**Background**

Garages that lift engines out with a workshop crane need to tilt the load as it moves, so that engine and gearbox clear the bay. Shifting chains by hand under a hanging engine is slow and dangerous. We want a hand-cranked engine load leveler: it hangs on the crane's hook, carries the engine below it, and moves the lifting point along the engine while the load hangs. It is a cheap product for small garages and home mechanics.

**Goals**

- Working load 900 kg; a static test at 1.5 times that must leave no permanent set.
- The lifting point shifts at least 240 mm under load, at the widest setting, in no more than 50 turns of the crank.
- The load can tilt at least 25° each way.
- At full load and 15° of tilt, the hand force is at most 120 N.
- Any setting holds with the hand off the crank.
- Four attachments to the engine, in two pairs. The pairs stand at least 300 mm apart at the widest, with at least one closer setting for short engines.

**Constraints**

- The engine's own M10 or M12 bolts hold the attachments, on faces that may lie along the pull or square to it.
- Hooks of 1 to 2 tonne workshop cranes need a free eye of at least 20 x 40 mm.
- Overall length at most 560 mm, mass at most 6.5 kg.
- Used indoors among oil, grit and damp; stored on a floor or a hook.
- 10,000 a year.
- We are a general metalware firm with presses, lathes, mills, saws, welding, plastics moulding, heat treatment and surface finishing. Local suppliers offer castings, forgings, lifting hardware, bearings, springs and fasteners.

**Design reasoning**

**What the load does**

900 kg is 8,830 N. The hook always settles above the centre of gravity, so moving the lifting point tilts the engine. Three cases follow.

- Lifting point midway: the beam bends most.
- Lifting point at one end: one pair of legs takes nearly everything.
- Beam tilted: at 15° the load pulls along the beam with 8,830 x sin 15° = 2,285 N. Drag in the carriage adds to that, and I take 2,900 N. At 25° the same sum gives about 4,200 N.

**Keeping the weight off the screw**

A row of hook holes would be cheapest, but nobody can move a hook by hand against 2.3 kN. A screw can. The simplest screw layout hangs the load on the nut itself. With bearings 394 mm apart, that bends the screw with 8,830 x 394 / 4 = 870,000 Nmm, or 870 Nm, and needs a core of about 26 mm even at a yield of 500 MPa.

So a carriage of two plates straddles a beam, and a roller under the beam takes the weight. The screw lies above the beam and does the shifting. Its nut has trunnions in upright slots in the plates. When level, they stand 4.3 mm clear of the slot bottoms, so the nut carries no weight.

A plain steel pad instead of the roller would drag with about 1,700 N at a friction of 0.2. Thrust would reach 4.0 kN, and with poor grease the hand force would be 136 N. The 28 mm roller on a PTFE-lined bush drags with about 500 N.

**A beam that fits a small shackle**

Travel ends where the 50 mm plates meet the 19 mm shackle eyes, so 240 mm of travel needs a span of at least 309 mm. I choose 340 mm, which gives 271 mm. Two more holes on the left give spans of 305 and 275 mm.

With the load midway, the moment is 4,415 x 170 = 750 Nm. A 45 x 12 mm flat has a section modulus of 4,050 mm³, hence 185 MPa, or 278 MPa in the test. Mild steel at 235 MPa would take a set. Bright drawn C45 yields at 500 MPa. A 40 mm square tube is lighter, but an ordinary 8 mm shackle has a jaw of only 13.5 mm.

The beam is 420 mm long, so that the screw's end straps sit just outside the shackles. With end nut and knob the whole is 505 mm long.

**A quick thread that still holds**

Fifty turns for 240 mm ask for a lead of at least 4.8 mm, which rules out the usual 4 mm thread on a 16 mm screw. I use 6 mm: 271 mm in 45 turns. Its slope at a mean diameter of 14.5 mm is 0.132, more than a greased thread's friction of about 0.1, so the thread alone would run back.

The thrust faces supply the rest. End nut and crank hub each bear on a bronze flange in a ring from 17 to 22 mm. Per newton of thrust, the load turns the screw back with 0.955 Nmm, while thread and flange resist with about 0.75 + 0.975 Nmm. That holds 1.8 times, and still just holds at a friction of 0.056.

Cranking at 2,900 N takes about 7.8 Nm. At the 105 mm crank radius that is 75 N, or 99 N at a friction of 0.15. A spring in the end nut takes up 1 mm of end play with 130 N, and its friction keeps the idle crank from falling.

**Ends that take the thrust**

Both thrust faces lie outside their bearings, so the screw is always pulled and can't buckle. A 200 N shove against an end stop makes 200 x 105 / 2.7 = 7.8 kN. End nut and hub are therefore cross-pinned with 5 mm spring pins, rated at 17.5 kN in double shear. A threaded end nut could work loose as the crank reverses.

Each bearing sits in a loop of 26 x 4 mm S355 flat whose legs are bolted to the beam. A machined block would need more metal and more cutting.

**From hook to engine**

Links, shackles and chain are bought proof-tested, since their welds and forgings carry lives.

The second link's wire lies in the upper link together with the crane's hook. In a stock linked pair, 41 mm long inside, it would leave an eye of only 21 x 32 mm. A free 40 mm needs 40 + 9 = 49 mm, and 1 mm more where the links lie twisted, so the upper link is 52 mm long inside. It costs more than the stock pair.

With the carriage at one end, a shackle takes 8,830 x 305.5 / 340 = 7.9 kN, and each leg 4.0 kN if its two legs share evenly. The shackles are rated at 1,200 kg, the end links at 450 kg, and the chain breaks at 24 kN.

Angle brackets of C45, 6 mm thick and hardened, bolt on by leg or foot. The chain maker closes the end links through brackets that are already hardened, so no weld is hardened afterwards.

**Making ten thousand a year**

- Carriage plates and brackets are stamped from strip of their own width, 20,000 and 40,000 a year. One plate shape serves both sides. The crank arm is stamped too, and welded to its hub before plating.
- The beam is sawn, drilled and powder coated. Straps are bent, then drilled through both legs at once.
- Both nuts, hub, bronze bushes, roller and sleeves are turned from bar. The screw's thread is cut on the lathe in two halves.
- The knob is moulded in polypropylene, and its shouldered screw is cold headed.
- Steel pieces are mostly zinc plated. The roller's sleeve is nickel plated, as its bush runs on it.

**Putting it together**

1. Stand both shackles in a nest, jaws up, and thread on the legs. Lower the beam in and fit the shackle pins.
2. Put nut, straps and bushes on the screw, lower the set over the beam and insert the strap bolts.
3. Fit spring, end nut and the finished crank, drive the cross pins, then tighten the straps, which the screw has lined up.
4. Offer up the rear carriage plate with its bolts. Add the sleeves, then the roller and the lifting links, then the front plate and lock nuts.

**Checked against the brief**

The model that follows still lacks the changes asked for below. They must be in it before release.

| Target | Verdict |
|---|---|
| 900 kg, 1.5 times in test | Beam met in bending, 278 against 500 MPa, but missed at its track, where the roller leaves a lasting mark. Missed by the brackets, which hold only with tight bolts and plumb legs, and by the end links, which hold only with legs that share evenly and lean no more than 25°. Whole product to be tested |
| Travel 240 mm | Met at the widest setting: 271 mm with the beam level, about 260 mm at the roller when each end is reached at 15° of tilt. The closer settings give 236 and 206 mm, level |
| 50 turns | Met, 45 |
| Tilt 25° | Met by the joints, up to about 30°; there a chain that hangs plumb can touch the turning crank. At full load the nut rubs the beam from about 20°. An engine gets to 25° each way only if its centre of gravity lies midway and no more than about 0.2 m below the end links. The buyer must say whether that is enough, or whether the beam should use the 55 mm of length still free for more travel, which adds 27.5 / tan 25° = 59 mm to that depth |
| Hand force 120 N | Met by calculation, 75 to 99 N |
| Holds by itself | Met at a friction of 0.1; to be tested when freshly greased |
| Spread 300 mm, one closer setting | Met, 340 mm and two closer |
| Four attachments, M10 or M12 | Met in number and size: four brackets, 13 mm holes, with washers. Missed on a face along the pull that reaches up to the bracket's eye, 57 mm above the bolt: the end link's 8 mm wire has no room behind it. The new bracket must stand off there |
| Hook eye 20 x 40 mm | Met, 21 x 42 mm free above the second link's wire |
| Length 560 mm | Met, 505 mm |
| Mass 6.5 kg | Open: 5.5 to 5.8 kg in the model. The changes must stay within the 0.7 kg left, yet each millimetre on the four brackets takes 0.14 kg and a beam 55 mm longer 0.3 kg, before any longer chain. To be added up with all of them |
| Oil, grit and damp, floor or hook | Not shown. Zinc or paint covers most of the steel, but the greased screw lies open to grit and the roller bares its track. A cover for the screw must be worked out, and rust and wear tested |
| Cheap | Not costed |

These must change:

- The legs reach only 224 mm between bearing points, which is short for wide engines. At a lean of 25° each pulls 4.0 / cos 25° = 4.4 kN, all that its end link is rated for. Longer chains and stronger end links must be worked out for the widest engine and uneven sharing; they cost lifting height and mass.
- A bracket bolted by its foot has 305 MPa beside a tight bolt's head, but about 760 MPa across the hole if the bolt is slack. In the test a slack bolt would let it yield. So may a leg that leans 25° across the plate, even with the bolt tight: it bends the upright with 4.4 x sin 25° x 70 = 130 Nm, or 620 MPa, and 930 MPa in the test. It must be thicker, worked out for a slack bolt, a leaning leg and uneven sharing; that adds mass and takes thread from the engine's bolts.
- The roller presses the beam's edge with about 1,450 MPa. It wears off the paint and marks the track slightly. Track and roller must be hardened, unless the buyer says that such a mark doesn't count as permanent set.
- From about 20° at full load, short of the 25° asked for, the nut rubs the beam's top, and a strap's lower bolt may slip, so that the strap leans a little. The strap nuts must be tight, the lower bolts need fitted holes, and the nut needs a stiffer screw or a wear pad below it.

I accept these weak spots:

- Each strap can settle 0.5 mm inward before it is tightened, which can double the screw's end play to 2 mm.
- The carriage bolts are threaded along their whole length, so threads lie in the shear planes. They carry 4,415 / 58 = 76 MPa there, or 114 MPa in the test; class 8.8 yields in shear at about 370 MPa.

design.py (build123d, millimetres) builds the pieces and their assembly, and ends with product, the parts list, where each made piece names the folder of its shop programs. Its other words: bodies: what moves as one, the first standing still; joins: how the copies of a body hold; joints: a tree, each at 0 in the pose drawn; holds_by: the pair that keeps a setting, or hand, or load; stops: copies that meet at the end of a range; couples: gears, screws, belts and cables; followers: pushed along until they touch; springs: their two ends; order: each copy with the way it comes from, and how far; show: about six seconds of the product at work; stands: false if it is held, hung or bolted down; mounted: what a wall, door or bench holds; along: threaded on before the wire is fixed; carries: the load of its use; yearly: how many are made in a year; spec: the ratings, loads, sizes and flows of such a product; turn: leaves its place by turning; lead: screwed in along its way.

FILE: design.py
"""Engine load leveler, 900 kg: a crank and lead screw shift the beam under its lifting carriage."""
from math import acos, atan2, cos, degrees, hypot, radians, sin, tan

from build123d import *


RATING = 8830  # newtons: 900 kg
CHAMFER = 0.5
ON_BASE = (Align.CENTER, Align.CENTER, Align.MIN)

# Beam: bright drawn flat bar C45+C, h11, yield 500 MPa; x from its middle, z from its lower edge
BEAM_L, BEAM_H, BEAM_T, BEAM_EDGE = 420, 45, 12, 0.5
SPAN = 340
SHACKLE_HOLES = (-SPAN / 2, -135, -105, SPAN / 2)
SHACKLE_HOLE_D, SHACKLE_Z = 12, 15
BOLT_ZS = (11, 34)
BOLT_HOLE_D = 10.5  # ISO 273 fine, in beam and straps: these bolts take the screw's thrust
SCREW_Z = 63

# Bought fasteners: ISO 4017 bolts of class 8.8, ISO 4032 and ISO 7040 nuts, DIN 127 washers, ISO 8752 pins
M10, M10_HOLE, M10_AF, M10_HEAD, M10_NUT, M10_LOCK = 10, 11, 16, 6.4, 8.4, 3
SHORT_BOLT, LONG_BOLT = 35, 45
WASHER_D, WASHER_B, WASHER_T = 18.1, 3.5, 2.2
M6, M6_HOLE, M6_AF, M6_NUT, M6_LOCK = 6, 6.2, 10, 5.2, 1.8
PIN_D, PIN_L, PIN_WALL, PIN_CHAMFER, PIN_SLOT = 5, 24, 1, 1, 0.6

# Lead screw: stub trapezoidal thread 16 x 6, right hand, greased. It is cut on the lathe, half at a time, where a thread roller would roll it
SCREW_D, PITCH, FLANK = 16, 6, 15
ROOT_D, ROOT_W = 12.4, 2.5
THREAD_HALF = 183
BORE, JOURNAL_D, JOURNAL_POINT = 12, 11.9, 0.8  # the plain ends turn in the bushes; end nut and hub slide on until their pin holes meet

# Bronze bearing bushes, greased: their flanges lie outside the straps and take the screw's thrust
FLANGE_D, FLANGE_T = 22, 2
BUSH_D, BUSH_L = 18, 12

# End nut and crank hub: cross-pinned, for a 24 mm spanner. Each bears on a flange with the rim round its recess
HEX_AF, HEX_L, COLLAR_D, COLLAR_L = 24, 15, 23, 16
PIN_TURNS = (60, 150)  # how the left and right cross holes lie about the screw
RECESS_D, NUT_RECESS, HUB_RECESS = 17, 15, 1
END_PLAY = 1  # room for the scatter of straps and pin holes, and for the beam's bending
SPRING_D, SPRING_WIRE, SPRING_COILS, SPRING_FREE = 16.5, 2, 3.5, 24.5  # in the end nut: it takes up that play with 130 N and holds the idle crank
SPRING_L = NUT_RECESS + END_PLAY
HUB_AT = BEAM_L / 2 + FLANGE_T
END_NUT_AT = -HUB_AT - END_PLAY
SCREW_ENDS = (END_NUT_AT - COLLAR_L - HEX_L, HUB_AT + HEX_L - 0.5)
PINS_AT = (END_NUT_AT - COLLAR_L - HEX_L / 2, HUB_AT + HEX_L / 2)

# Bearing strap: a keyhole loop round a bush, with a leg on each face of the beam
STRAP_W, STRAP_FOOT, STRAP_T = 26, 1, 4
NECK_R, NECK_FLAT = 9.5, 4
FORK = BEAM_T + 0.3  # the legs slip over the paint; the bolts draw them shut, and the loop tight on its bush
LOOP_R = BUSH_D / 2
STRAP_X = (BEAM_L - STRAP_W) / 2
_arcs = LOOP_R + NECK_R + STRAP_T
NECK_ANGLE = degrees(acos((FORK / 2 + STRAP_T + NECK_R) / hypot(_arcs, NECK_FLAT)) - atan2(NECK_FLAT, _arcs))
NECK_DROP = _arcs * sin(radians(NECK_ANGLE)) + NECK_FLAT * cos(radians(NECK_ANGLE))
STRAP_LEG = SCREW_Z - STRAP_FOOT - NECK_DROP

# Crank
CRANK_R, ARM_T = 105, 4
ARM_W = 18
KNOB_L, KNOB_D, KNOB_NECK_D, KNOB_CONE, KNOB_EDGE = 29, 27, 18, 16, 1.5
KNOB_WALL, KNOB_FLOOR, KNOB_HUB_L, KNOB_BORE, KNOB_RIB, KNOB_RIBS = 2, 2, 22, 8.3, 1, 4
DRAFT = 1
SPINDLE_D, SPINDLE_HEAD_D, SPINDLE_HEAD_H, SPINDLE_TAIL = 8, 13, 5, 12.5
SOCKET_AF, SOCKET_DEPTH = 5, 3  # takes a 5 mm key
KNOB_PLAY = 0.4
SPINDLE_L = KNOB_HUB_L + 2 * KNOB_PLAY

# Carriage: z from the roller's axis
PLATE_W, PLATE_T, BOLT_CENTRES, PLATE_END = 50, 5, 148, 20
SLOT_W, SLOT_FROM, SLOT_TO = 26.6, 73, 95
GAP, TOP_GAP = 20, 12  # between the plates
STEP_Z, STEP_ANGLE, STEP_R = 118, 23, 9.5
STEP_FLAT = ((GAP - TOP_GAP) / 2 - (2 * STEP_R + PLATE_T) * (1 - cos(radians(STEP_ANGLE)))) / sin(radians(STEP_ANGLE))
STEP_L = (2 * STEP_R + PLATE_T) * sin(radians(STEP_ANGLE)) + STEP_FLAT * cos(radians(STEP_ANGLE))
TRUNNION_D, NUT_L = 26, 42
NUT_BORE, NUT_ROOT_D, NUT_ROOT_W = 13, 16.5, 2.7
NUT_D = 30  # 3 clear of the beam; it lands there only from 20 degrees of tilt at full load, before the screw can take a set
ROLLER_D = 28
LINER_BORE, LINER_D, LINER_L = 16, 18, 15  # bought wrapped bush, PTFE-lined, in the roller's H7 bore
AXLE_D = LINER_BORE - 0.05  # f7 once plated
INNER_L = GAP - 1  # roller and nut between the plates
SLEEVE_D, SLEEVE_BORE = 16, 10.5

# Bought links, butt-welded and proof-loaded by the chain maker: wire, inside length, inside width
HOOK_LINK = (9, 52, 21)  # the lifting link's wire lies in it too, and must leave the crane's hook 40
LIFT_LINK, END_LINK, CHAIN_LINK = (9, 41, 21), (8, 44, 21), (6, 36, 12)
CHAIN_TURNS = (0, 60, -45, 15, -60)  # how its five links lie
WELD_BEAD, WELD_W = 0.2, 2
RIDE = 0.4  # a twisted link rides up in its neighbour

# Bought bow shackle
SHACKLE_WIRE, BOW_R, BOW_DROP, EYE_D, EYE_T, JAW = 8, 16, 33, 19, 9, 13.5
SHANK_D, THUMB_D, THUMB_T, THUMB_HOLE, PIN_COLLAR_D, PIN_COLLAR_T = 11, 15, 5, 4, 15, 3

# Angle bracket; its holes take M10 or M12 engine bolts with ISO 7089 washers
BRACKET_L, BRACKET_FOOT, BRACKET_W, BRACKET_T, BRACKET_CORNER = 102, 45, 35, 6, 3
BRACKET_R = 1.5 * BRACKET_T  # the least that C45 bends to
BRACKET_HOLE_D, BRACKET_EYE = 13, 17
BRACKET_HOLE = 28  # from the heel, in leg and foot: as near the bend as a 24 mm washer lies flat, to keep the lever short

ROLLER_AT, NUT_AT, TILT, HOOK_TURN, HOOK_RIDE = (0, 0, 336.1), -PITCH, 3, 55, 1
NUT_RISE = SCREW_Z + ROLLER_D / 2
BOW_SEAT = (5, 8)  # a chain's first link lies beside and above the bottom of the bow
# Chain, end link and bracket of each leg: lean about x, lean about y, turn, ride. The rear leg of a shackle comes first
LEGS = [((2, 1, 6, 0.4), (2, -1, 63, 0.5), (0, -7, -1, 2)),
        ((-3, -16, -1, 0.3), (-2, 0, 10, 0.6), (-2, 10, 95, 1.4)),
        ((10, 7, -23, 0.5), (5, 2, -21, 1.1), (2, 4, 46, 1.5)),
        ((-5, -3, -18, 0.5), (-2, 0, -13, 0.5), (-1, 1, -105, 0.6))]


def make_beam():
    with BuildPart() as beam:
        with BuildSketch(Plane.XZ):
            Rectangle(BEAM_L, BEAM_H, align=(Align.CENTER, Align.MIN))
            with Locations([(x, SHACKLE_Z) for x in SHACKLE_HOLES]):
                Circle(SHACKLE_HOLE_D / 2, mode=Mode.SUBTRACT)
            with Locations([(x, z) for x in (-STRAP_X, STRAP_X) for z in BOLT_ZS]):
                Circle(BOLT_HOLE_D / 2, mode=Mode.SUBTRACT)
        extrude(amount=BEAM_T / 2, both=True)
        fillet(beam.edges().filter_by(Axis.X), BEAM_EDGE)
    return beam.part


def make_strap():
    """About the screw's axis, X."""
    with BuildPart() as strap:
        with BuildSketch(Plane.YZ):
            with BuildLine():
                y = (FORK + STRAP_T) / 2
                leg = Line((y, STRAP_FOOT - SCREW_Z), (y, -NECK_DROP))
                neck = JernArc(leg @ 1, leg % 1, NECK_R + STRAP_T / 2, -NECK_ANGLE)
                flat = PolarLine(neck @ 1, NECK_FLAT, 90 - NECK_ANGLE)
                JernArc(flat @ 1, flat % 1, LOOP_R + STRAP_T / 2, 90 + NECK_ANGLE)
            trace(line_width=STRAP_T)
            mirror(about=Plane.YZ)
        extrude(amount=STRAP_W / 2, both=True)
        with Locations(Plane.XZ), Locations([(0, z - SCREW_Z) for z in BOLT_ZS]):
            Hole(BOLT_HOLE_D / 2)
    return strap.part


def thread_turn(floor_d, floor_w, mouth_d):
    """One turn of a trapezoidal groove about Z, from z = 0."""
    mouth_w = floor_w + abs(mouth_d - floor_d) * tan(radians(FLANK))
    with BuildPart() as turn:
        with BuildLine():
            Helix(PITCH, PITCH, floor_d / 2)
        with BuildSketch(Plane.XZ):
            with BuildLine():
                Polyline((floor_d / 2, -floor_w / 2), (mouth_d / 2, -mouth_w / 2), (mouth_d / 2, mouth_w / 2), (floor_d / 2, floor_w / 2), close=True)
            make_face()
        sweep(is_frenet=True)
    return turn.part


def make_lead_screw():
    """Along Z, the crank's end up. The thread runs out over both journals."""
    groove, turns = thread_turn(ROOT_D, ROOT_W, SCREW_D + 1), THREAD_HALF // PITCH + 1
    with BuildPart() as screw:
        with Locations((0, 0, SCREW_ENDS[0])):
            Cylinder(JOURNAL_D / 2, SCREW_ENDS[1] - SCREW_ENDS[0], align=ON_BASE)
        chamfer(screw.edges().filter_by(GeomType.CIRCLE), JOURNAL_POINT)
        with BuildSketch(Plane.XZ):
            r, journal = SCREW_D / 2, JOURNAL_D / 2
            crest = THREAD_HALF - r + journal
            Polygon((0, -THREAD_HALF), (journal, -THREAD_HALF), (r, -crest), (r, crest), (journal, THREAD_HALF), (0, THREAD_HALF), align=None)
        revolve(axis=Axis.Z)
        with Locations([(0, 0, k * PITCH) for k in range(-turns - 1, turns + 1)]):
            add(groove, mode=Mode.SUBTRACT)
        for z, turn in zip(PINS_AT, PIN_TURNS):
            with Locations(Pos(0, 0, z) * Rot(0, 0, turn) * Rot(90, 0, 0)):
                Cylinder(PIN_D / 2, SCREW_D, mode=Mode.SUBTRACT)
    return screw.part


def make_travelling_nut():
    """Trunnions along Y, thread along Z. Its shoulders centre it between the plates."""
    groove = thread_turn(NUT_ROOT_D, NUT_ROOT_W, NUT_BORE - 1)
    with BuildPart() as nut:
        Cylinder(TRUNNION_D / 2, NUT_L, rotation=(90, 0, 0))
        chamfer(nut.edges().filter_by(GeomType.CIRCLE), 2 * CHAMFER)
        Cylinder(NUT_D / 2, INNER_L, rotation=(90, 0, 0))
        Hole(NUT_BORE / 2)
        with Locations([(0, 0, (k + 0.5) * PITCH) for k in range(-4, 3)]):
            add(groove, mode=Mode.SUBTRACT)
    return nut.part


def hexagon(across_flats, height):
    """A hexagon on z = 0, flats facing Y, its corners chamfered at 30 degrees."""
    r = across_flats / 2
    corner = r / cos(radians(30))
    drop = (corner - r) * tan(radians(30))
    with BuildPart() as blank:
        with BuildSketch():
            RegularPolygon(corner, 6)
        extrude(amount=height)
        with BuildSketch(Plane.XZ):
            Polygon((0, 0), (r, 0), (2 * corner - r, 2 * drop), (2 * corner - r, height - 2 * drop), (r, height), (0, height), align=None)
        revolve(axis=Axis.Z, mode=Mode.INTERSECT)
    return blank.part


def pinned_hexagon(collar, recess):
    """Its thrust face is on z = 0."""
    with BuildPart() as nut:
        if collar:
            Cylinder(COLLAR_D / 2, collar, align=ON_BASE)
            chamfer(nut.edges().sort_by(Axis.Z)[0], CHAMFER)
        with Locations((0, 0, collar)):
            add(hexagon(HEX_AF, HEX_L))
        Hole(BORE / 2)
        Cylinder(RECESS_D / 2, recess, align=ON_BASE, mode=Mode.SUBTRACT)
        with Locations(Plane.XZ), Locations((0, collar + HEX_L / 2)):
            Hole(PIN_D / 2)
    return nut.part


def make_end_nut():
    return pinned_hexagon(COLLAR_L, NUT_RECESS)


def make_crank_hub():
    return pinned_hexagon(0, HUB_RECESS)


def ring(outside, bore, length):
    with BuildPart() as tube:
        Cylinder(outside / 2, length, align=ON_BASE)
        chamfer(tube.edges().filter_by(GeomType.CIRCLE), CHAMFER)
        Hole(bore / 2)
    return tube.part


def make_bearing_bush():
    """Its flange stands on z = 0, the strap's edge."""
    with BuildPart() as bush:
        with Locations((0, 0, -BUSH_L)):
            Cylinder(BUSH_D / 2, BUSH_L, align=ON_BASE)
        chamfer(bush.edges().sort_by(Axis.Z)[0], CHAMFER)
        Cylinder(FLANGE_D / 2, FLANGE_T, align=ON_BASE)
        Hole(BORE / 2)
    return bush.part


def make_friction_spring():
    """A coil spring, as fitted."""
    with BuildPart() as spring:
        Cylinder(SPRING_D / 2, SPRING_L, align=ON_BASE)
        Hole(SPRING_D / 2 - SPRING_WIRE)
    return spring.part


def make_roller():
    return ring(ROLLER_D, LINER_D, INNER_L)


def make_roller_bush():
    return ring(LINER_D, LINER_BORE, LINER_L)


def make_roller_sleeve():
    return ring(AXLE_D, SLEEVE_BORE, GAP)


def make_link_sleeve():
    return ring(SLEEVE_D, SLEEVE_BORE, TOP_GAP)


def make_crank_arm():
    with BuildPart() as arm:
        with BuildSketch():
            SlotCenterPoint((CRANK_R / 2, 0), (0, 0), ARM_W)
            with Locations((0, 0), (CRANK_R, 0)):  # both ends alike; the hub drains through its hole
                Circle(M6_HOLE / 2, mode=Mode.SUBTRACT)
        extrude(amount=ARM_T)
    return arm.part


def make_knob():
    """A tapered shell round a ribbed hub, cored out from its outer end."""
    slope, r, neck, bore = tan(radians(DRAFT)), KNOB_D / 2, KNOB_NECK_D / 2, KNOB_BORE / 2
    waist = r - slope * (KNOB_L - KNOB_CONE)
    floor = neck + (waist - neck) * KNOB_FLOOR / KNOB_CONE - KNOB_WALL
    hub = bore + KNOB_WALL
    with BuildPart() as rib:
        for z, outer in ((KNOB_FLOOR - 1, neck), (KNOB_CONE, waist)):
            with BuildSketch(Plane.XY.offset(z)), Locations(((hub + outer - KNOB_WALL) / 2, 0)):
                Rectangle(outer - hub, KNOB_RIB + 2 * slope * (KNOB_CONE - z))
        loft()
    with BuildPart() as knob:
        with BuildSketch(Plane.XZ) as section:
            Polygon((bore, 0), (neck, 0), (waist, KNOB_CONE), (r, KNOB_L), (r - KNOB_WALL, KNOB_L), (waist - KNOB_WALL, KNOB_CONE),
                    (floor, KNOB_FLOOR), (hub, KNOB_FLOOR), (hub - slope * KNOB_HUB_L / 2, KNOB_HUB_L), (bore + slope * KNOB_HUB_L / 2, KNOB_HUB_L), align=None)
            fillet(section.vertices().sort_by(Axis.X)[-1], KNOB_EDGE)
            fillet([v for v in section.vertices() if abs(v.Y - KNOB_CONE) < 0.01], KNOB_CONE)
            fillet([v for v in section.vertices() if abs(v.Y - KNOB_FLOOR) < 0.01], KNOB_WALL / 4)
        revolve(axis=Axis.Z)
        with PolarLocations(0, KNOB_RIBS):
            add(rib.part)
    return knob.part


def make_knob_screw():
    """Its shoulder stands on z = 0, clamped to the arm; the knob turns on the shank."""
    with BuildPart() as screw:
        with Locations((0, 0, -SPINDLE_TAIL)):
            Cylinder(M6 / 2, SPINDLE_TAIL, align=ON_BASE)
        Cylinder(SPINDLE_D / 2, SPINDLE_L, align=ON_BASE)
        with Locations((0, 0, SPINDLE_L)):
            Cylinder(SPINDLE_HEAD_D / 2, SPINDLE_HEAD_H, align=ON_BASE)
        ends = screw.edges().filter_by(GeomType.CIRCLE).sort_by(Axis.Z)
        chamfer([ends[0], ends[-1]], CHAMFER)
        with BuildSketch(Plane.XY.offset(SPINDLE_L + SPINDLE_HEAD_H)):
            RegularPolygon(SOCKET_AF / 2, 6, major_radius=False)
        extrude(amount=-SOCKET_DEPTH, mode=Mode.SUBTRACT)
    return screw.part


def make_carriage_plate():
    """The rear plate, about the roller's axis, Y. The front plate is the same, turned round."""
    y = (GAP + PLATE_T) / 2
    with BuildPart() as plate:
        with BuildSketch(Plane.YZ):
            with BuildLine():
                low = Line((y, -PLATE_END), (y, STEP_Z))
                bend = JernArc(low @ 1, low % 1, STEP_R + PLATE_T / 2, STEP_ANGLE)
                flat = PolarLine(bend @ 1, STEP_FLAT, 90 + STEP_ANGLE)
                back = JernArc(flat @ 1, flat % 1, STEP_R + PLATE_T / 2, -STEP_ANGLE)
                PolarLine(back @ 1, BOLT_CENTRES + PLATE_END - STEP_Z - STEP_L, 90)
            trace(line_width=PLATE_T)
        extrude(amount=PLATE_W / 2, both=True)
        with BuildSketch(Plane.XZ):
            with Locations((0, BOLT_CENTRES / 2)):
                Circle(BOLT_CENTRES / 2 + PLATE_END)
            with Locations((0, 0), (0, BOLT_CENTRES)):
                Circle(M10_HOLE / 2, mode=Mode.SUBTRACT)
            SlotCenterPoint((0, (SLOT_FROM + SLOT_TO) / 2), (0, SLOT_TO), SLOT_W, mode=Mode.SUBTRACT)
        extrude(amount=-GAP, mode=Mode.INTERSECT)
    return plate.part


def make_link(wire, length, width):
    """A butt-welded oval link in the XZ plane. It hangs from the origin, the middle of the wire at its top."""
    r = (width + wire) / 2
    top, low = -r, r - length - wire
    with BuildPart() as link:
        with BuildLine(Plane.XZ):
            Line((r, top), (r, low))
            ThreePointArc((r, low), (0, low - r), (-r, low))
            Line((-r, low), (-r, top))
            ThreePointArc((-r, top), (0, 0), (r, top))
        with BuildSketch(Plane.XY.offset(top)), Locations((r, 0)):
            Circle(wire / 2)
        sweep()
        with Locations((r, 0, (top + low) / 2)):
            Cylinder(wire / 2 + WELD_BEAD, WELD_W)
    return link.part


def make_hook_link():
    return make_link(*HOOK_LINK)


def make_lifting_link():
    return make_link(*LIFT_LINK)


def make_end_link():
    return make_link(*END_LINK)


def make_chain():
    link = make_link(*CHAIN_LINK).solid()
    return Part([Location((0, 0, -k * (CHAIN_LINK[1] - RIDE)), (0, 0, turn)) * link for k, turn in enumerate(CHAIN_TURNS)])


def make_bracket():
    """It hangs from the origin, the middle of its top hole; the foot points to -Y."""
    sole, toe = BRACKET_EYE - BRACKET_L, BRACKET_T / 2 - BRACKET_FOOT
    with BuildPart() as bracket:
        with BuildSketch(Plane.YZ):
            with BuildLine():
                FilletPolyline((0, BRACKET_EYE), (0, sole + BRACKET_T / 2), (toe, sole + BRACKET_T / 2), radius=BRACKET_R + BRACKET_T / 2)
            trace(line_width=BRACKET_T)
        extrude(amount=BRACKET_W / 2, both=True)
        fillet(bracket.edges().filter_by(Axis.Y).group_by(Axis.Z)[-1] + bracket.edges().filter_by(Axis.Z).group_by(Axis.Y)[0], BRACKET_CORNER)
        with Locations(Plane.XZ), Locations((0, 0), (0, sole + BRACKET_HOLE)):
            Hole(BRACKET_HOLE_D / 2)
        with Locations((0, BRACKET_T / 2 - BRACKET_HOLE, sole)):
            Hole(BRACKET_HOLE_D / 2)
    return bracket.part


def make_shackle():
    """About its pin, Y; the front eye is tapped."""
    y = (JAW + EYE_T) / 2
    flare = acos((y + BOW_R) / (2 * BOW_R))
    waist, cheek = (y, 2 * BOW_R * sin(flare) - BOW_DROP), (BOW_R * cos(flare), BOW_R * sin(flare) - BOW_DROP)
    with BuildPart() as shackle:
        with Locations((0, y, 0)):
            Cylinder(EYE_D / 2, EYE_T, rotation=(90, 0, 0))
        fillet(shackle.edges().filter_by(GeomType.CIRCLE), EYE_T / 4)
        with BuildLine(Plane.YZ):
            Line((y, 0), waist)
            RadiusArc(waist, cheek, -BOW_R)
            RadiusArc(cheek, (0, -BOW_DROP - BOW_R), BOW_R)
        with BuildSketch(), Locations((0, y)):
            Circle(SHACKLE_WIRE / 2)
        sweep()
        mirror(about=Plane.XZ)
        with Locations(Plane.XZ):
            Hole(M10 / 2)
            Cylinder(SHANK_D / 2 + 0.1, JAW + EYE_T, align=(Align.CENTER, Align.CENTER, Align.MAX), mode=Mode.SUBTRACT)
    return shackle.part


def make_shackle_pin():
    """Its collar bears on z = 0; the shank points to -Z."""
    with BuildPart() as pin:
        with Locations((0, 0, -JAW - 2 * EYE_T - 1)):
            Cylinder(M10 / 2, JAW + 2 * EYE_T + 1, align=ON_BASE)
        chamfer(pin.edges().sort_by(Axis.Z)[0], 2 * CHAMFER)
        with Locations((0, 0, -JAW - EYE_T)):
            Cylinder(SHANK_D / 2, JAW + EYE_T, align=ON_BASE)
        Cylinder(PIN_COLLAR_D / 2, PIN_COLLAR_T, align=ON_BASE)
        with BuildSketch(Plane.XZ), Locations((0, PIN_COLLAR_T + THUMB_D / 2 - 2)):
            Circle(THUMB_D / 2)
            Circle(THUMB_HOLE / 2, mode=Mode.SUBTRACT)
        extrude(amount=THUMB_T / 2, both=True)
    return pin.part


def make_bolt(length):
    with BuildPart() as bolt:
        with Locations((0, 0, -length)):
            Cylinder(M10 / 2, length, align=ON_BASE)
        chamfer(bolt.edges().sort_by(Axis.Z)[0], 0.6)
        add(hexagon(M10_AF, M10_HEAD))
    return bolt.part

def make_nut(d, across_flats, height, insert=0):
    with BuildPart() as nut:
        add(hexagon(across_flats, height))
        if insert:
            with Locations((0, 0, height)):
                Cone(0.47 * across_flats, 0.4 * across_flats, insert, align=ON_BASE)
        Hole(d / 2)
    return nut.part


def make_spring_washer():
    with BuildPart() as washer:
        Cylinder(WASHER_D / 2, WASHER_T, align=ON_BASE)
        Hole(WASHER_D / 2 - WASHER_B)
        with Locations(Location((WASHER_D / 2, 0, WASHER_T / 2), (30, 0, 0))):
            Box(WASHER_D / 2, 0.12 * WASHER_B + 0.1, 4 * WASHER_T, mode=Mode.SUBTRACT)
    return washer.part


def make_spring_pin():
    with BuildPart() as pin:
        with Locations((0, 0, -PIN_L / 2)):
            Cylinder(PIN_D / 2, PIN_L)
            chamfer(pin.edges().filter_by(GeomType.CIRCLE), PIN_CHAMFER, PIN_WALL / 2)
            Cylinder(PIN_D / 2 - PIN_WALL, PIN_L, mode=Mode.SUBTRACT)
        with Locations((0, -PIN_D / 2, -PIN_L / 2)):
            Box(PIN_SLOT, PIN_D, PIN_L, mode=Mode.SUBTRACT)
    return pin.part


def spot(place, x=0, y=0, z=0):
    return tuple((place * Pos(x, y, z)).position)

def hang(wire, rise, lie):
    """The place of a piece that hangs on a wire, with its origin rise above that wire's middle."""
    return Pos(wire) * Rot(lie[0], lie[1], 0) * Location((0, 0, rise + lie[3]), (0, 0, lie[2]))


def leg_places(shackle, side, lies):
    chain = hang(spot(shackle, 0, side * BOW_SEAT[0], -BOW_DROP - BOW_R), BOW_SEAT[1], lies[0])
    last = RIDE + CHAIN_LINK[0] + len(CHAIN_TURNS) * (CHAIN_LINK[1] - RIDE)
    link = hang(spot(chain, z=-last), (CHAIN_LINK[0] + END_LINK[0]) / 2, lies[1])
    return chain, link, hang(spot(link, z=-END_LINK[0] - END_LINK[1]), (END_LINK[0] - BRACKET_HOLE_D) / 2, lies[2])


FRONT, REAR = Rot(90, 0, 0), Rot(-90, 0, 0)  # turn a piece's Z to the front or the rear
carriage = Pos(ROLLER_AT)
top = carriage * Pos(0, 0, BOLT_CENTRES)
eye_link = top * Pos(0, 0, LIFT_LINK[1] + (LIFT_LINK[0] - SLEEVE_D) / 2)
hook_link = eye_link * Pos(0, 0, HOOK_LINK[1] - HOOK_RIDE) * Rot(0, 0, HOOK_TURN)
pivot = carriage * Pos(0, 0, NUT_RISE / cos(radians(TILT))) * Rot(0, TILT, 0)
beam = pivot * Pos(-NUT_AT, 0, -SCREW_Z)
screw = beam * Pos(0, 0, SCREW_Z) * Rot(0, 90, 0)
end_nut = screw * Location((0, 0, END_NUT_AT), (0, 0, PIN_TURNS[0])) * Rot(0, 180, 0)
hub = screw * Location((0, 0, HUB_AT), (0, 0, PIN_TURNS[1]))
pins = [screw * Location((0, 0, z), (0, 0, turn)) for z, turn in zip(PINS_AT, PIN_TURNS)]
spring = screw * Pos(0, 0, END_NUT_AT - NUT_RECESS)
arm = screw * Pos(0, 0, HUB_AT + HEX_L)
handle = arm * Pos(CRANK_R, 0, ARM_T)
strap_bolts = [beam * Pos(x, 0, z) for x in (-STRAP_X, STRAP_X) for z in BOLT_ZS]
shackles = [Pos(spot(beam, x, 0, SHACKLE_Z - (SHACKLE_HOLE_D - SHANK_D) / 2)) for x in (-SPAN / 2, SPAN / 2)]
legs = [leg_places(shackles[k // 2], (-1) ** k, lies) for k, lies in enumerate(LEGS)]

if __name__ == "__main__":
    strap, plate, bush = make_strap(), make_carriage_plate(), make_bearing_bush()
    short_bolt, nut, lock_nut = make_bolt(SHORT_BOLT), make_nut(M10, M10_AF, M10_NUT), make_nut(M10, M10_AF, M10_NUT, M10_LOCK)
    washer, spring_pin, shackle, shackle_pin = make_spring_washer(), make_spring_pin(), make_shackle(), make_shackle_pin()
    chain, end_link, bracket = make_chain(), make_end_link(), make_bracket()
    clamp = FORK / 2 + STRAP_T
    assembly = Compound(children=[
        hook_link * make_hook_link(),  # Hook link-1
        eye_link * make_lifting_link(),  # Lifting link-1
        *[carriage * Rot(0, 0, turn) * plate for turn in (0, 180)],  # Carriage plate
        carriage * FRONT * Pos(0, 0, -INNER_L / 2) * make_roller(),  # Roller-1
        carriage * FRONT * Pos(0, 0, -LINER_L / 2) * make_roller_bush(),  # Roller bush-1
        carriage * FRONT * Pos(0, 0, -GAP / 2) * make_roller_sleeve(),  # Roller sleeve-1
        top * FRONT * Pos(0, 0, -TOP_GAP / 2) * make_link_sleeve(),  # Link sleeve-1
        carriage * REAR * Pos(0, 0, GAP / 2 + PLATE_T) * make_bolt(LONG_BOLT),  # Roller bolt-1
        top * REAR * Pos(0, 0, TOP_GAP / 2 + PLATE_T) * short_bolt,  # Top bolt-1
        *[at * FRONT * Location((0, 0, gap / 2 + PLATE_T), (0, 0, 30)) * lock_nut for at, gap in ((carriage, GAP), (top, TOP_GAP))],  # Lock nut
        screw * Pos(0, 0, NUT_AT) * make_travelling_nut(),  # Travelling nut-1
        beam * make_beam(),  # Beam-1
        *[beam * Pos(x, 0, SCREW_Z) * strap for x in (-STRAP_X, STRAP_X)],  # Strap
        *[at * FRONT * Location((0, 0, clamp), (0, 0, 30)) * short_bolt for at in strap_bolts],  # Strap bolt
        *[at * REAR * Pos(0, 0, clamp) * washer for at in strap_bolts],  # Spring washer
        *[at * REAR * Pos(0, 0, clamp + WASHER_T) * nut for at in strap_bolts],  # Strap nut
        screw * make_lead_screw(),  # Lead screw-1
        *[screw * Rot(0, turn, 0) * Pos(0, 0, BEAM_L / 2) * bush for turn in (180, 0)],  # Bearing bush
        spring * make_friction_spring(),  # Friction spring-1
        end_nut * make_end_nut(),  # End nut-1
        hub * make_crank_hub(),  # Crank hub-1
        *[at * Pos(0, PIN_L / 2, 0) * REAR * spring_pin for at in pins],  # Spring pin
        arm * make_crank_arm(),  # Crank arm-1
        handle * Pos(0, 0, KNOB_PLAY) * make_knob(),  # Knob-1
        handle * make_knob_screw(),  # Knob screw-1
        handle * Location((0, 0, -ARM_T), (180, 0, 0)) * make_nut(M6, M6_AF, M6_NUT, M6_LOCK),  # Knob nut-1
        *[at * shackle for at in shackles],  # Shackle
        *[at * REAR * Pos(0, 0, JAW / 2 + EYE_T) * shackle_pin for at in shackles],  # Shackle pin
        *[leg[0] * chain for leg in legs],  # Chain
        *[leg[1] * end_link for leg in legs],  # End link
        *[leg[2] * bracket for leg in legs],  # Bracket
    ])

ALONG = (cos(radians(TILT)), 0, -sin(radians(TILT)))  # the beam, toward the crank
BACK, UP = tuple(-v for v in ALONG), (sin(radians(TILT)), 0, cos(radians(TILT)))
Y, MINUS_Y = (0, 1, 0), (0, -1, 0)
# Travel ends where the plates meet a shackle's eyes; tilt ends where the trunnions reach the top of their slots
TRAVEL = [NUT_AT - side * SPAN / 2 + (side * (PLATE_W + EYE_D) / 2 + (SCREW_Z - SHACKLE_Z) * sin(radians(TILT))) / cos(radians(TILT)) for side in (1, -1)]
SLOT_PLAY = (SLOT_W - TRUNNION_D) / 2
CLIMB = [z - NUT_RISE / cos(radians(TILT)) for z in (SLOT_FROM - SLOT_PLAY, SLOT_TO + SLOT_PLAY)]
MOST_TILT = degrees(acos(NUT_RISE / (SLOT_TO + SLOT_PLAY)))  # of the beam against the carriage


def made(name, material, finish="zinc steel", **more):
    return {name: {"folder": name.lower().replace(" ", "_"), "material": material, "finish": finish, **more}}


def thread(male, d, pitch, start, end):
    return {"male": male, "d": d, "pitch": pitch, "from": start, "to": end}


def put(names, way, travel=60):
    return {"put": names, "from": way, "travel": travel}


def copies(name, count):
    return [f"{name}-{k + 1}" for k in range(count)]


def hang_leg(k):
    """A leg is threaded over the eye of its open shackle."""
    # The chain maker closes each end link through its chain and a tempered bracket and butt-welds it.
    # The leg is then plated, baked and proof-loaded to 9 kN as a whole; no hardening follows the weld
    line = (f"Shackle-{(k + 1) // 2}", f"Chain-{k}", f"End link-{k}", f"Bracket-{k}")
    return [{"put": [piece], "along": mate} for mate, piece in zip(line, line[1:])]


def swing(name, on, at, axis=Y, kind="hinge"):
    return {"name": name, "type": kind, "on": on, "moves": name, "at": at, "axis": axis, "slack": True}


def pose(turns, tilt, seconds):
    """Hung from its top bolt and pushed at its slots, the carriage leans about half as far as the beam."""
    return {"move": {"crank": 360 * turns, "carriage": tilt / 2, "tilt.turn": tilt / 2, "shackle 1": -tilt, "shackle 2": -tilt}, "seconds": seconds}


product = {
    "name": "Engine load leveler",
    "yearly": 10000,
    "pieces": {
        **made("Beam", "steel C45", "#c8281e paint"),
        **made("Carriage plate", "structural steel S355", "black paint"),
        **made("Strap", "structural steel S355"),
        **made("Lead screw", "steel C45"),
        **made("Travelling nut", "free-cutting steel 11SMnPb30"),
        **made("Bearing bush", "phosphor bronze", "phosphor bronze"),
        **made("Friction spring", "spring steel", "oiled spring steel"),
        **made("End nut", "mild steel S235"),
        **made("Crank hub", "mild steel S235"),
        **made("Crank arm", "structural steel S355"),
        **made("Knob", "PP", "black plastic"),
        **made("Knob screw", "bolt steel 23MnB4", threads=[thread(True, M6, 1, [0, 0, -SPINDLE_TAIL], [0, 0, -1])]),
        **made("Roller", "alloy steel 42CrMo4"),
        **made("Roller sleeve", "steel C45", "nickel"),
        **made("Link sleeve", "free-cutting steel 11SMnPb30"),
        **made("Bracket", "steel C45"),
        "Hook link": {"bought": "welded oval link 9 x 52 x 21, grade 8, 1000 kg, linked with the lifting link by the chain maker, proof-loaded, zinc-plated", "material": "alloy steel", "finish": "zinc steel", "grams": 78},
        "Lifting link": {"bought": "welded oval link 9 x 41 x 21, grade 8, 1000 kg, linked with the hook link by the chain maker, proof-loaded, zinc-plated", "material": "alloy steel", "finish": "zinc steel", "grams": 67},
        "Chain": {"bought": "welded long-link chain 6 x 36, grade 43, 5 links, breaks at 24 kN, zinc-plated in its leg", "material": "carbon steel", "finish": "zinc steel", "grams": 116},
        "End link": {"bought": "welded oval link 8 x 44 x 21, grade 43, 450 kg, closed in its leg by the chain maker, zinc-plated", "material": "carbon steel", "finish": "zinc steel", "grams": 54},
        "Shackle": {"bought": "forged alloy bow shackle 8 mm, grade 8, 1200 kg, zinc-plated", "material": "alloy steel", "finish": "zinc steel", "grams": 65,
                    "threads": [thread(False, M10, 1.5, [0, -JAW / 2 - EYE_T, 0], [0, -JAW / 2, 0])]},
        "Shackle pin": {"bought": "screw pin M10 for bow shackle 8 mm, zinc-plated", "material": "alloy steel", "finish": "zinc steel", "grams": 30,
                        "threads": [thread(True, M10, 1.5, [0, 0, -JAW - 2 * EYE_T - 1], [0, 0, -JAW - EYE_T])]},
        "Roller bolt": {"bought": f"ISO4017 M10x{LONG_BOLT}", "finish": "zinc steel"},
        "Top bolt": {"bought": f"ISO4017 M10x{SHORT_BOLT}", "finish": "zinc steel"},
        "Strap bolt": {"bought": f"ISO4017 M10x{SHORT_BOLT}", "finish": "zinc steel"},
        "Lock nut": {"bought": "ISO7040 M10", "finish": "zinc steel"},
        "Strap nut": {"bought": "ISO4032 M10", "finish": "zinc steel"},
        "Knob nut": {"bought": "ISO7040 M6", "finish": "zinc steel"},
        "Spring washer": {"bought": "spring lock washer M10, DIN 127 B, 10.2 x 18.1 x 2.2", "material": "spring steel", "finish": "zinc steel", "grams": 2.6},
        "Roller bush": {"bought": "wrapped composite bush 16 x 18 x 15", "material": "mild steel strip with sintered bronze and PTFE lining", "finish": "tin-plated steel", "grams": 6},
        "Spring pin": {"bought": "slotted spring pin ISO 8752 5 x 24, heavy duty, 17.54 kN", "material": "spring steel", "finish": "oiled spring steel", "grams": 2.2},
    },
    "bodies": {
        "hook link": ["Hook link-1"],
        "eye link": ["Lifting link-1"],
        "carriage": [*copies("Carriage plate", 2), "Roller sleeve-1", "Link sleeve-1", "Roller bolt-1", "Top bolt-1", *copies("Lock nut", 2)],
        "roller": ["Roller-1", "Roller bush-1"],
        "nut": ["Travelling nut-1"],
        "beam": ["Beam-1", *copies("Strap", 2), *copies("Bearing bush", 2), *copies("Strap bolt", 4), *copies("Spring washer", 4), *copies("Strap nut", 4)],
        "screw": ["Lead screw-1", "Friction spring-1", "End nut-1", "Crank hub-1", *copies("Spring pin", 2), "Crank arm-1", "Knob screw-1", "Knob nut-1"],
        "knob": ["Knob-1"],
        **{f"shackle {k}": [f"Shackle-{k}", f"Shackle pin-{k}"] for k in (1, 2)},
        **{f"{name.lower()} {k}": [f"{name}-{k}"] for name in ("Chain", "End link", "Bracket") for k in (1, 2, 3, 4)},
    },
    "joins": [["Crank arm-1", "Crank hub-1", "weld"],  # MIG fillet round the arm's end
              ["Roller bush-1", "Roller-1", "press"],
              ["Spring pin-1", "End nut-1", "press"], ["Spring pin-1", "Lead screw-1", "press"],
              ["Spring pin-2", "Crank hub-1", "press"], ["Spring pin-2", "Lead screw-1", "press"]],
    "joints": [
        swing("eye link", "hook link", spot(eye_link), (0, 0, 1), "ball"),
        swing("carriage", "eye link", spot(top)),
        {"name": "roller", "type": "hinge", "on": "carriage", "moves": "roller", "at": ROLLER_AT, "axis": Y},
        {"name": "tilt", "type": "turn-slide", "on": "carriage", "moves": "nut", "at": spot(pivot), "axis": (0, 0, 1), "about": Y, "holds_by": "load",
         "range": {"turn": [-MOST_TILT - TILT, MOST_TILT - TILT], "slide": CLIMB}},
        {"name": "travel", "type": "slide", "on": "nut", "moves": "beam", "at": spot(pivot), "axis": ALONG, "range": TRAVEL},
        {"name": "crank", "type": "hinge", "on": "beam", "moves": "screw", "at": spot(screw), "axis": ALONG, "range": [360 * t / PITCH for t in TRAVEL],
         "holds_by": ["Crank hub-1", "Bearing bush-2"]},  # under load, thread and flange, both greased, hold 1.8 times what drives them back at a friction of 0.1
        {"name": "knob", "type": "hinge", "on": "screw", "moves": "knob", "at": spot(handle), "axis": ALONG},
        *[swing(f"shackle {k}", "beam", spot(at)) for k, at in enumerate(shackles, 1)],
        *[swing(f"chain {k}", f"shackle {(k + 1) // 2}", spot(leg[0]), (0, 0, 1), "ball") for k, leg in enumerate(legs, 1)],
        *[swing(f"end link {k}", f"chain {k}", spot(leg[1]), (0, 0, 1), "ball") for k, leg in enumerate(legs, 1)],
        *[swing(f"bracket {k}", f"end link {k}", spot(leg[2]), (0, 0, 1), "ball") for k, leg in enumerate(legs, 1)],
    ],
    "stops": [{"joint": "travel", "at": TRAVEL[0], "between": ["Shackle-2", "Carriage plate-1"]},
              {"joint": "travel", "at": TRAVEL[1], "between": ["Shackle-1", "Carriage plate-1"]}],
    "couples": [{"follows": "travel", "drive": "crank", "ratio": PITCH / 360, "between": ["Travelling nut-1", "Lead screw-1"]},
                {"follows": "roller", "drive": "travel", "between": ["Roller-1", "Beam-1"], "friction": True}],
    "followers": [{"joint": "tilt.slide", "between": ["Beam-1", "Roller-1"], "toward": -1}],
    "springs": [{"copy": "Friction spring-1", "from": ["screw", spot(spring)], "to": ["beam", spot(spring, z=SPRING_L)]}],
    "order": [
        # Both shackles stand in a nest, jaws up, and aren't moved until their pins have shut the legs in
        {"put": copies("Shackle", 2)},
        *[step for k in (1, 2, 3, 4) for step in hang_leg(k)],
        put(["Beam-1"], UP), put(copies("Shackle pin", 2), Y),
        {"group": "spindle", "steps": [
            {"put": ["Lead screw-1"]},
            {**put(["Travelling nut-1"], BACK, 270), "lead": PITCH, "at": spot(screw)},
            put(["Strap-1"], BACK), put(["Strap-2"], ALONG), put(["Bearing bush-1"], BACK), put(["Bearing bush-2"], ALONG)]},
        put(["@spindle"], UP, 80),
        put(copies("Strap bolt", 4), MINUS_Y), put(["Friction spring-1"], BACK), put(["End nut-1"], BACK),
        {"group": "crank", "steps": [
            {"put": ["Crank hub-1"]}, put(["Crank arm-1"], ALONG), put(["Knob-1"], ALONG), put(["Knob screw-1"], ALONG), put(["Knob nut-1"], BACK)]},
        put(["@crank"], ALONG),
        *[put([f"Spring pin-{k}"], tuple(Plane(at).y_dir)) for k, at in enumerate(pins, 1)],
        # The straps are tightened last: the screw has lined them up, and the spring has drawn them against their bolts
        put(copies("Spring washer", 4), Y), put(copies("Strap nut", 4), Y),
        put(["Carriage plate-1"], Y), put(["Roller bolt-1", "Top bolt-1"], Y),
        {"group": "roller", "steps": [{"put": ["Roller-1"]}, put(["Roller bush-1"], MINUS_Y)]},
        put(["Roller sleeve-1", "Link sleeve-1"], MINUS_Y), put(["@roller"], MINUS_Y),
        {"group": "lifting links", "steps": [{"put": ["Hook link-1"]}, {"put": ["Lifting link-1"], "along": "Hook link-1"}]},  # they come linked
        put(["@lifting links"], MINUS_Y), put(["Carriage plate-2"], MINUS_Y), put(copies("Lock nut", 2), MINUS_Y),
    ],
    "show": [pose(10, 13, 1.5), pose(-13, -19, 3), pose(0, 0, 1.5)],
    "carries": [{"on": copies("Bracket", 4), "newtons": RATING}],
    "spec": {"grams": 5500, "size": [490, None, None],
             "work": [{"drive": "crank", "by": "arm", "out": "travel", "travel": 260, "newtons": 2900}],  # full load at 15 degrees
             "loads": [{"on": "Bracket-1", "newtons": 4000}, {"joint": "crank", "newtons": 200}]},  # a leg under the carriage; an arm's full force
    "stands": False,
    "mounted": ["Hook link-1"],  # it swings on a crane's hook
}
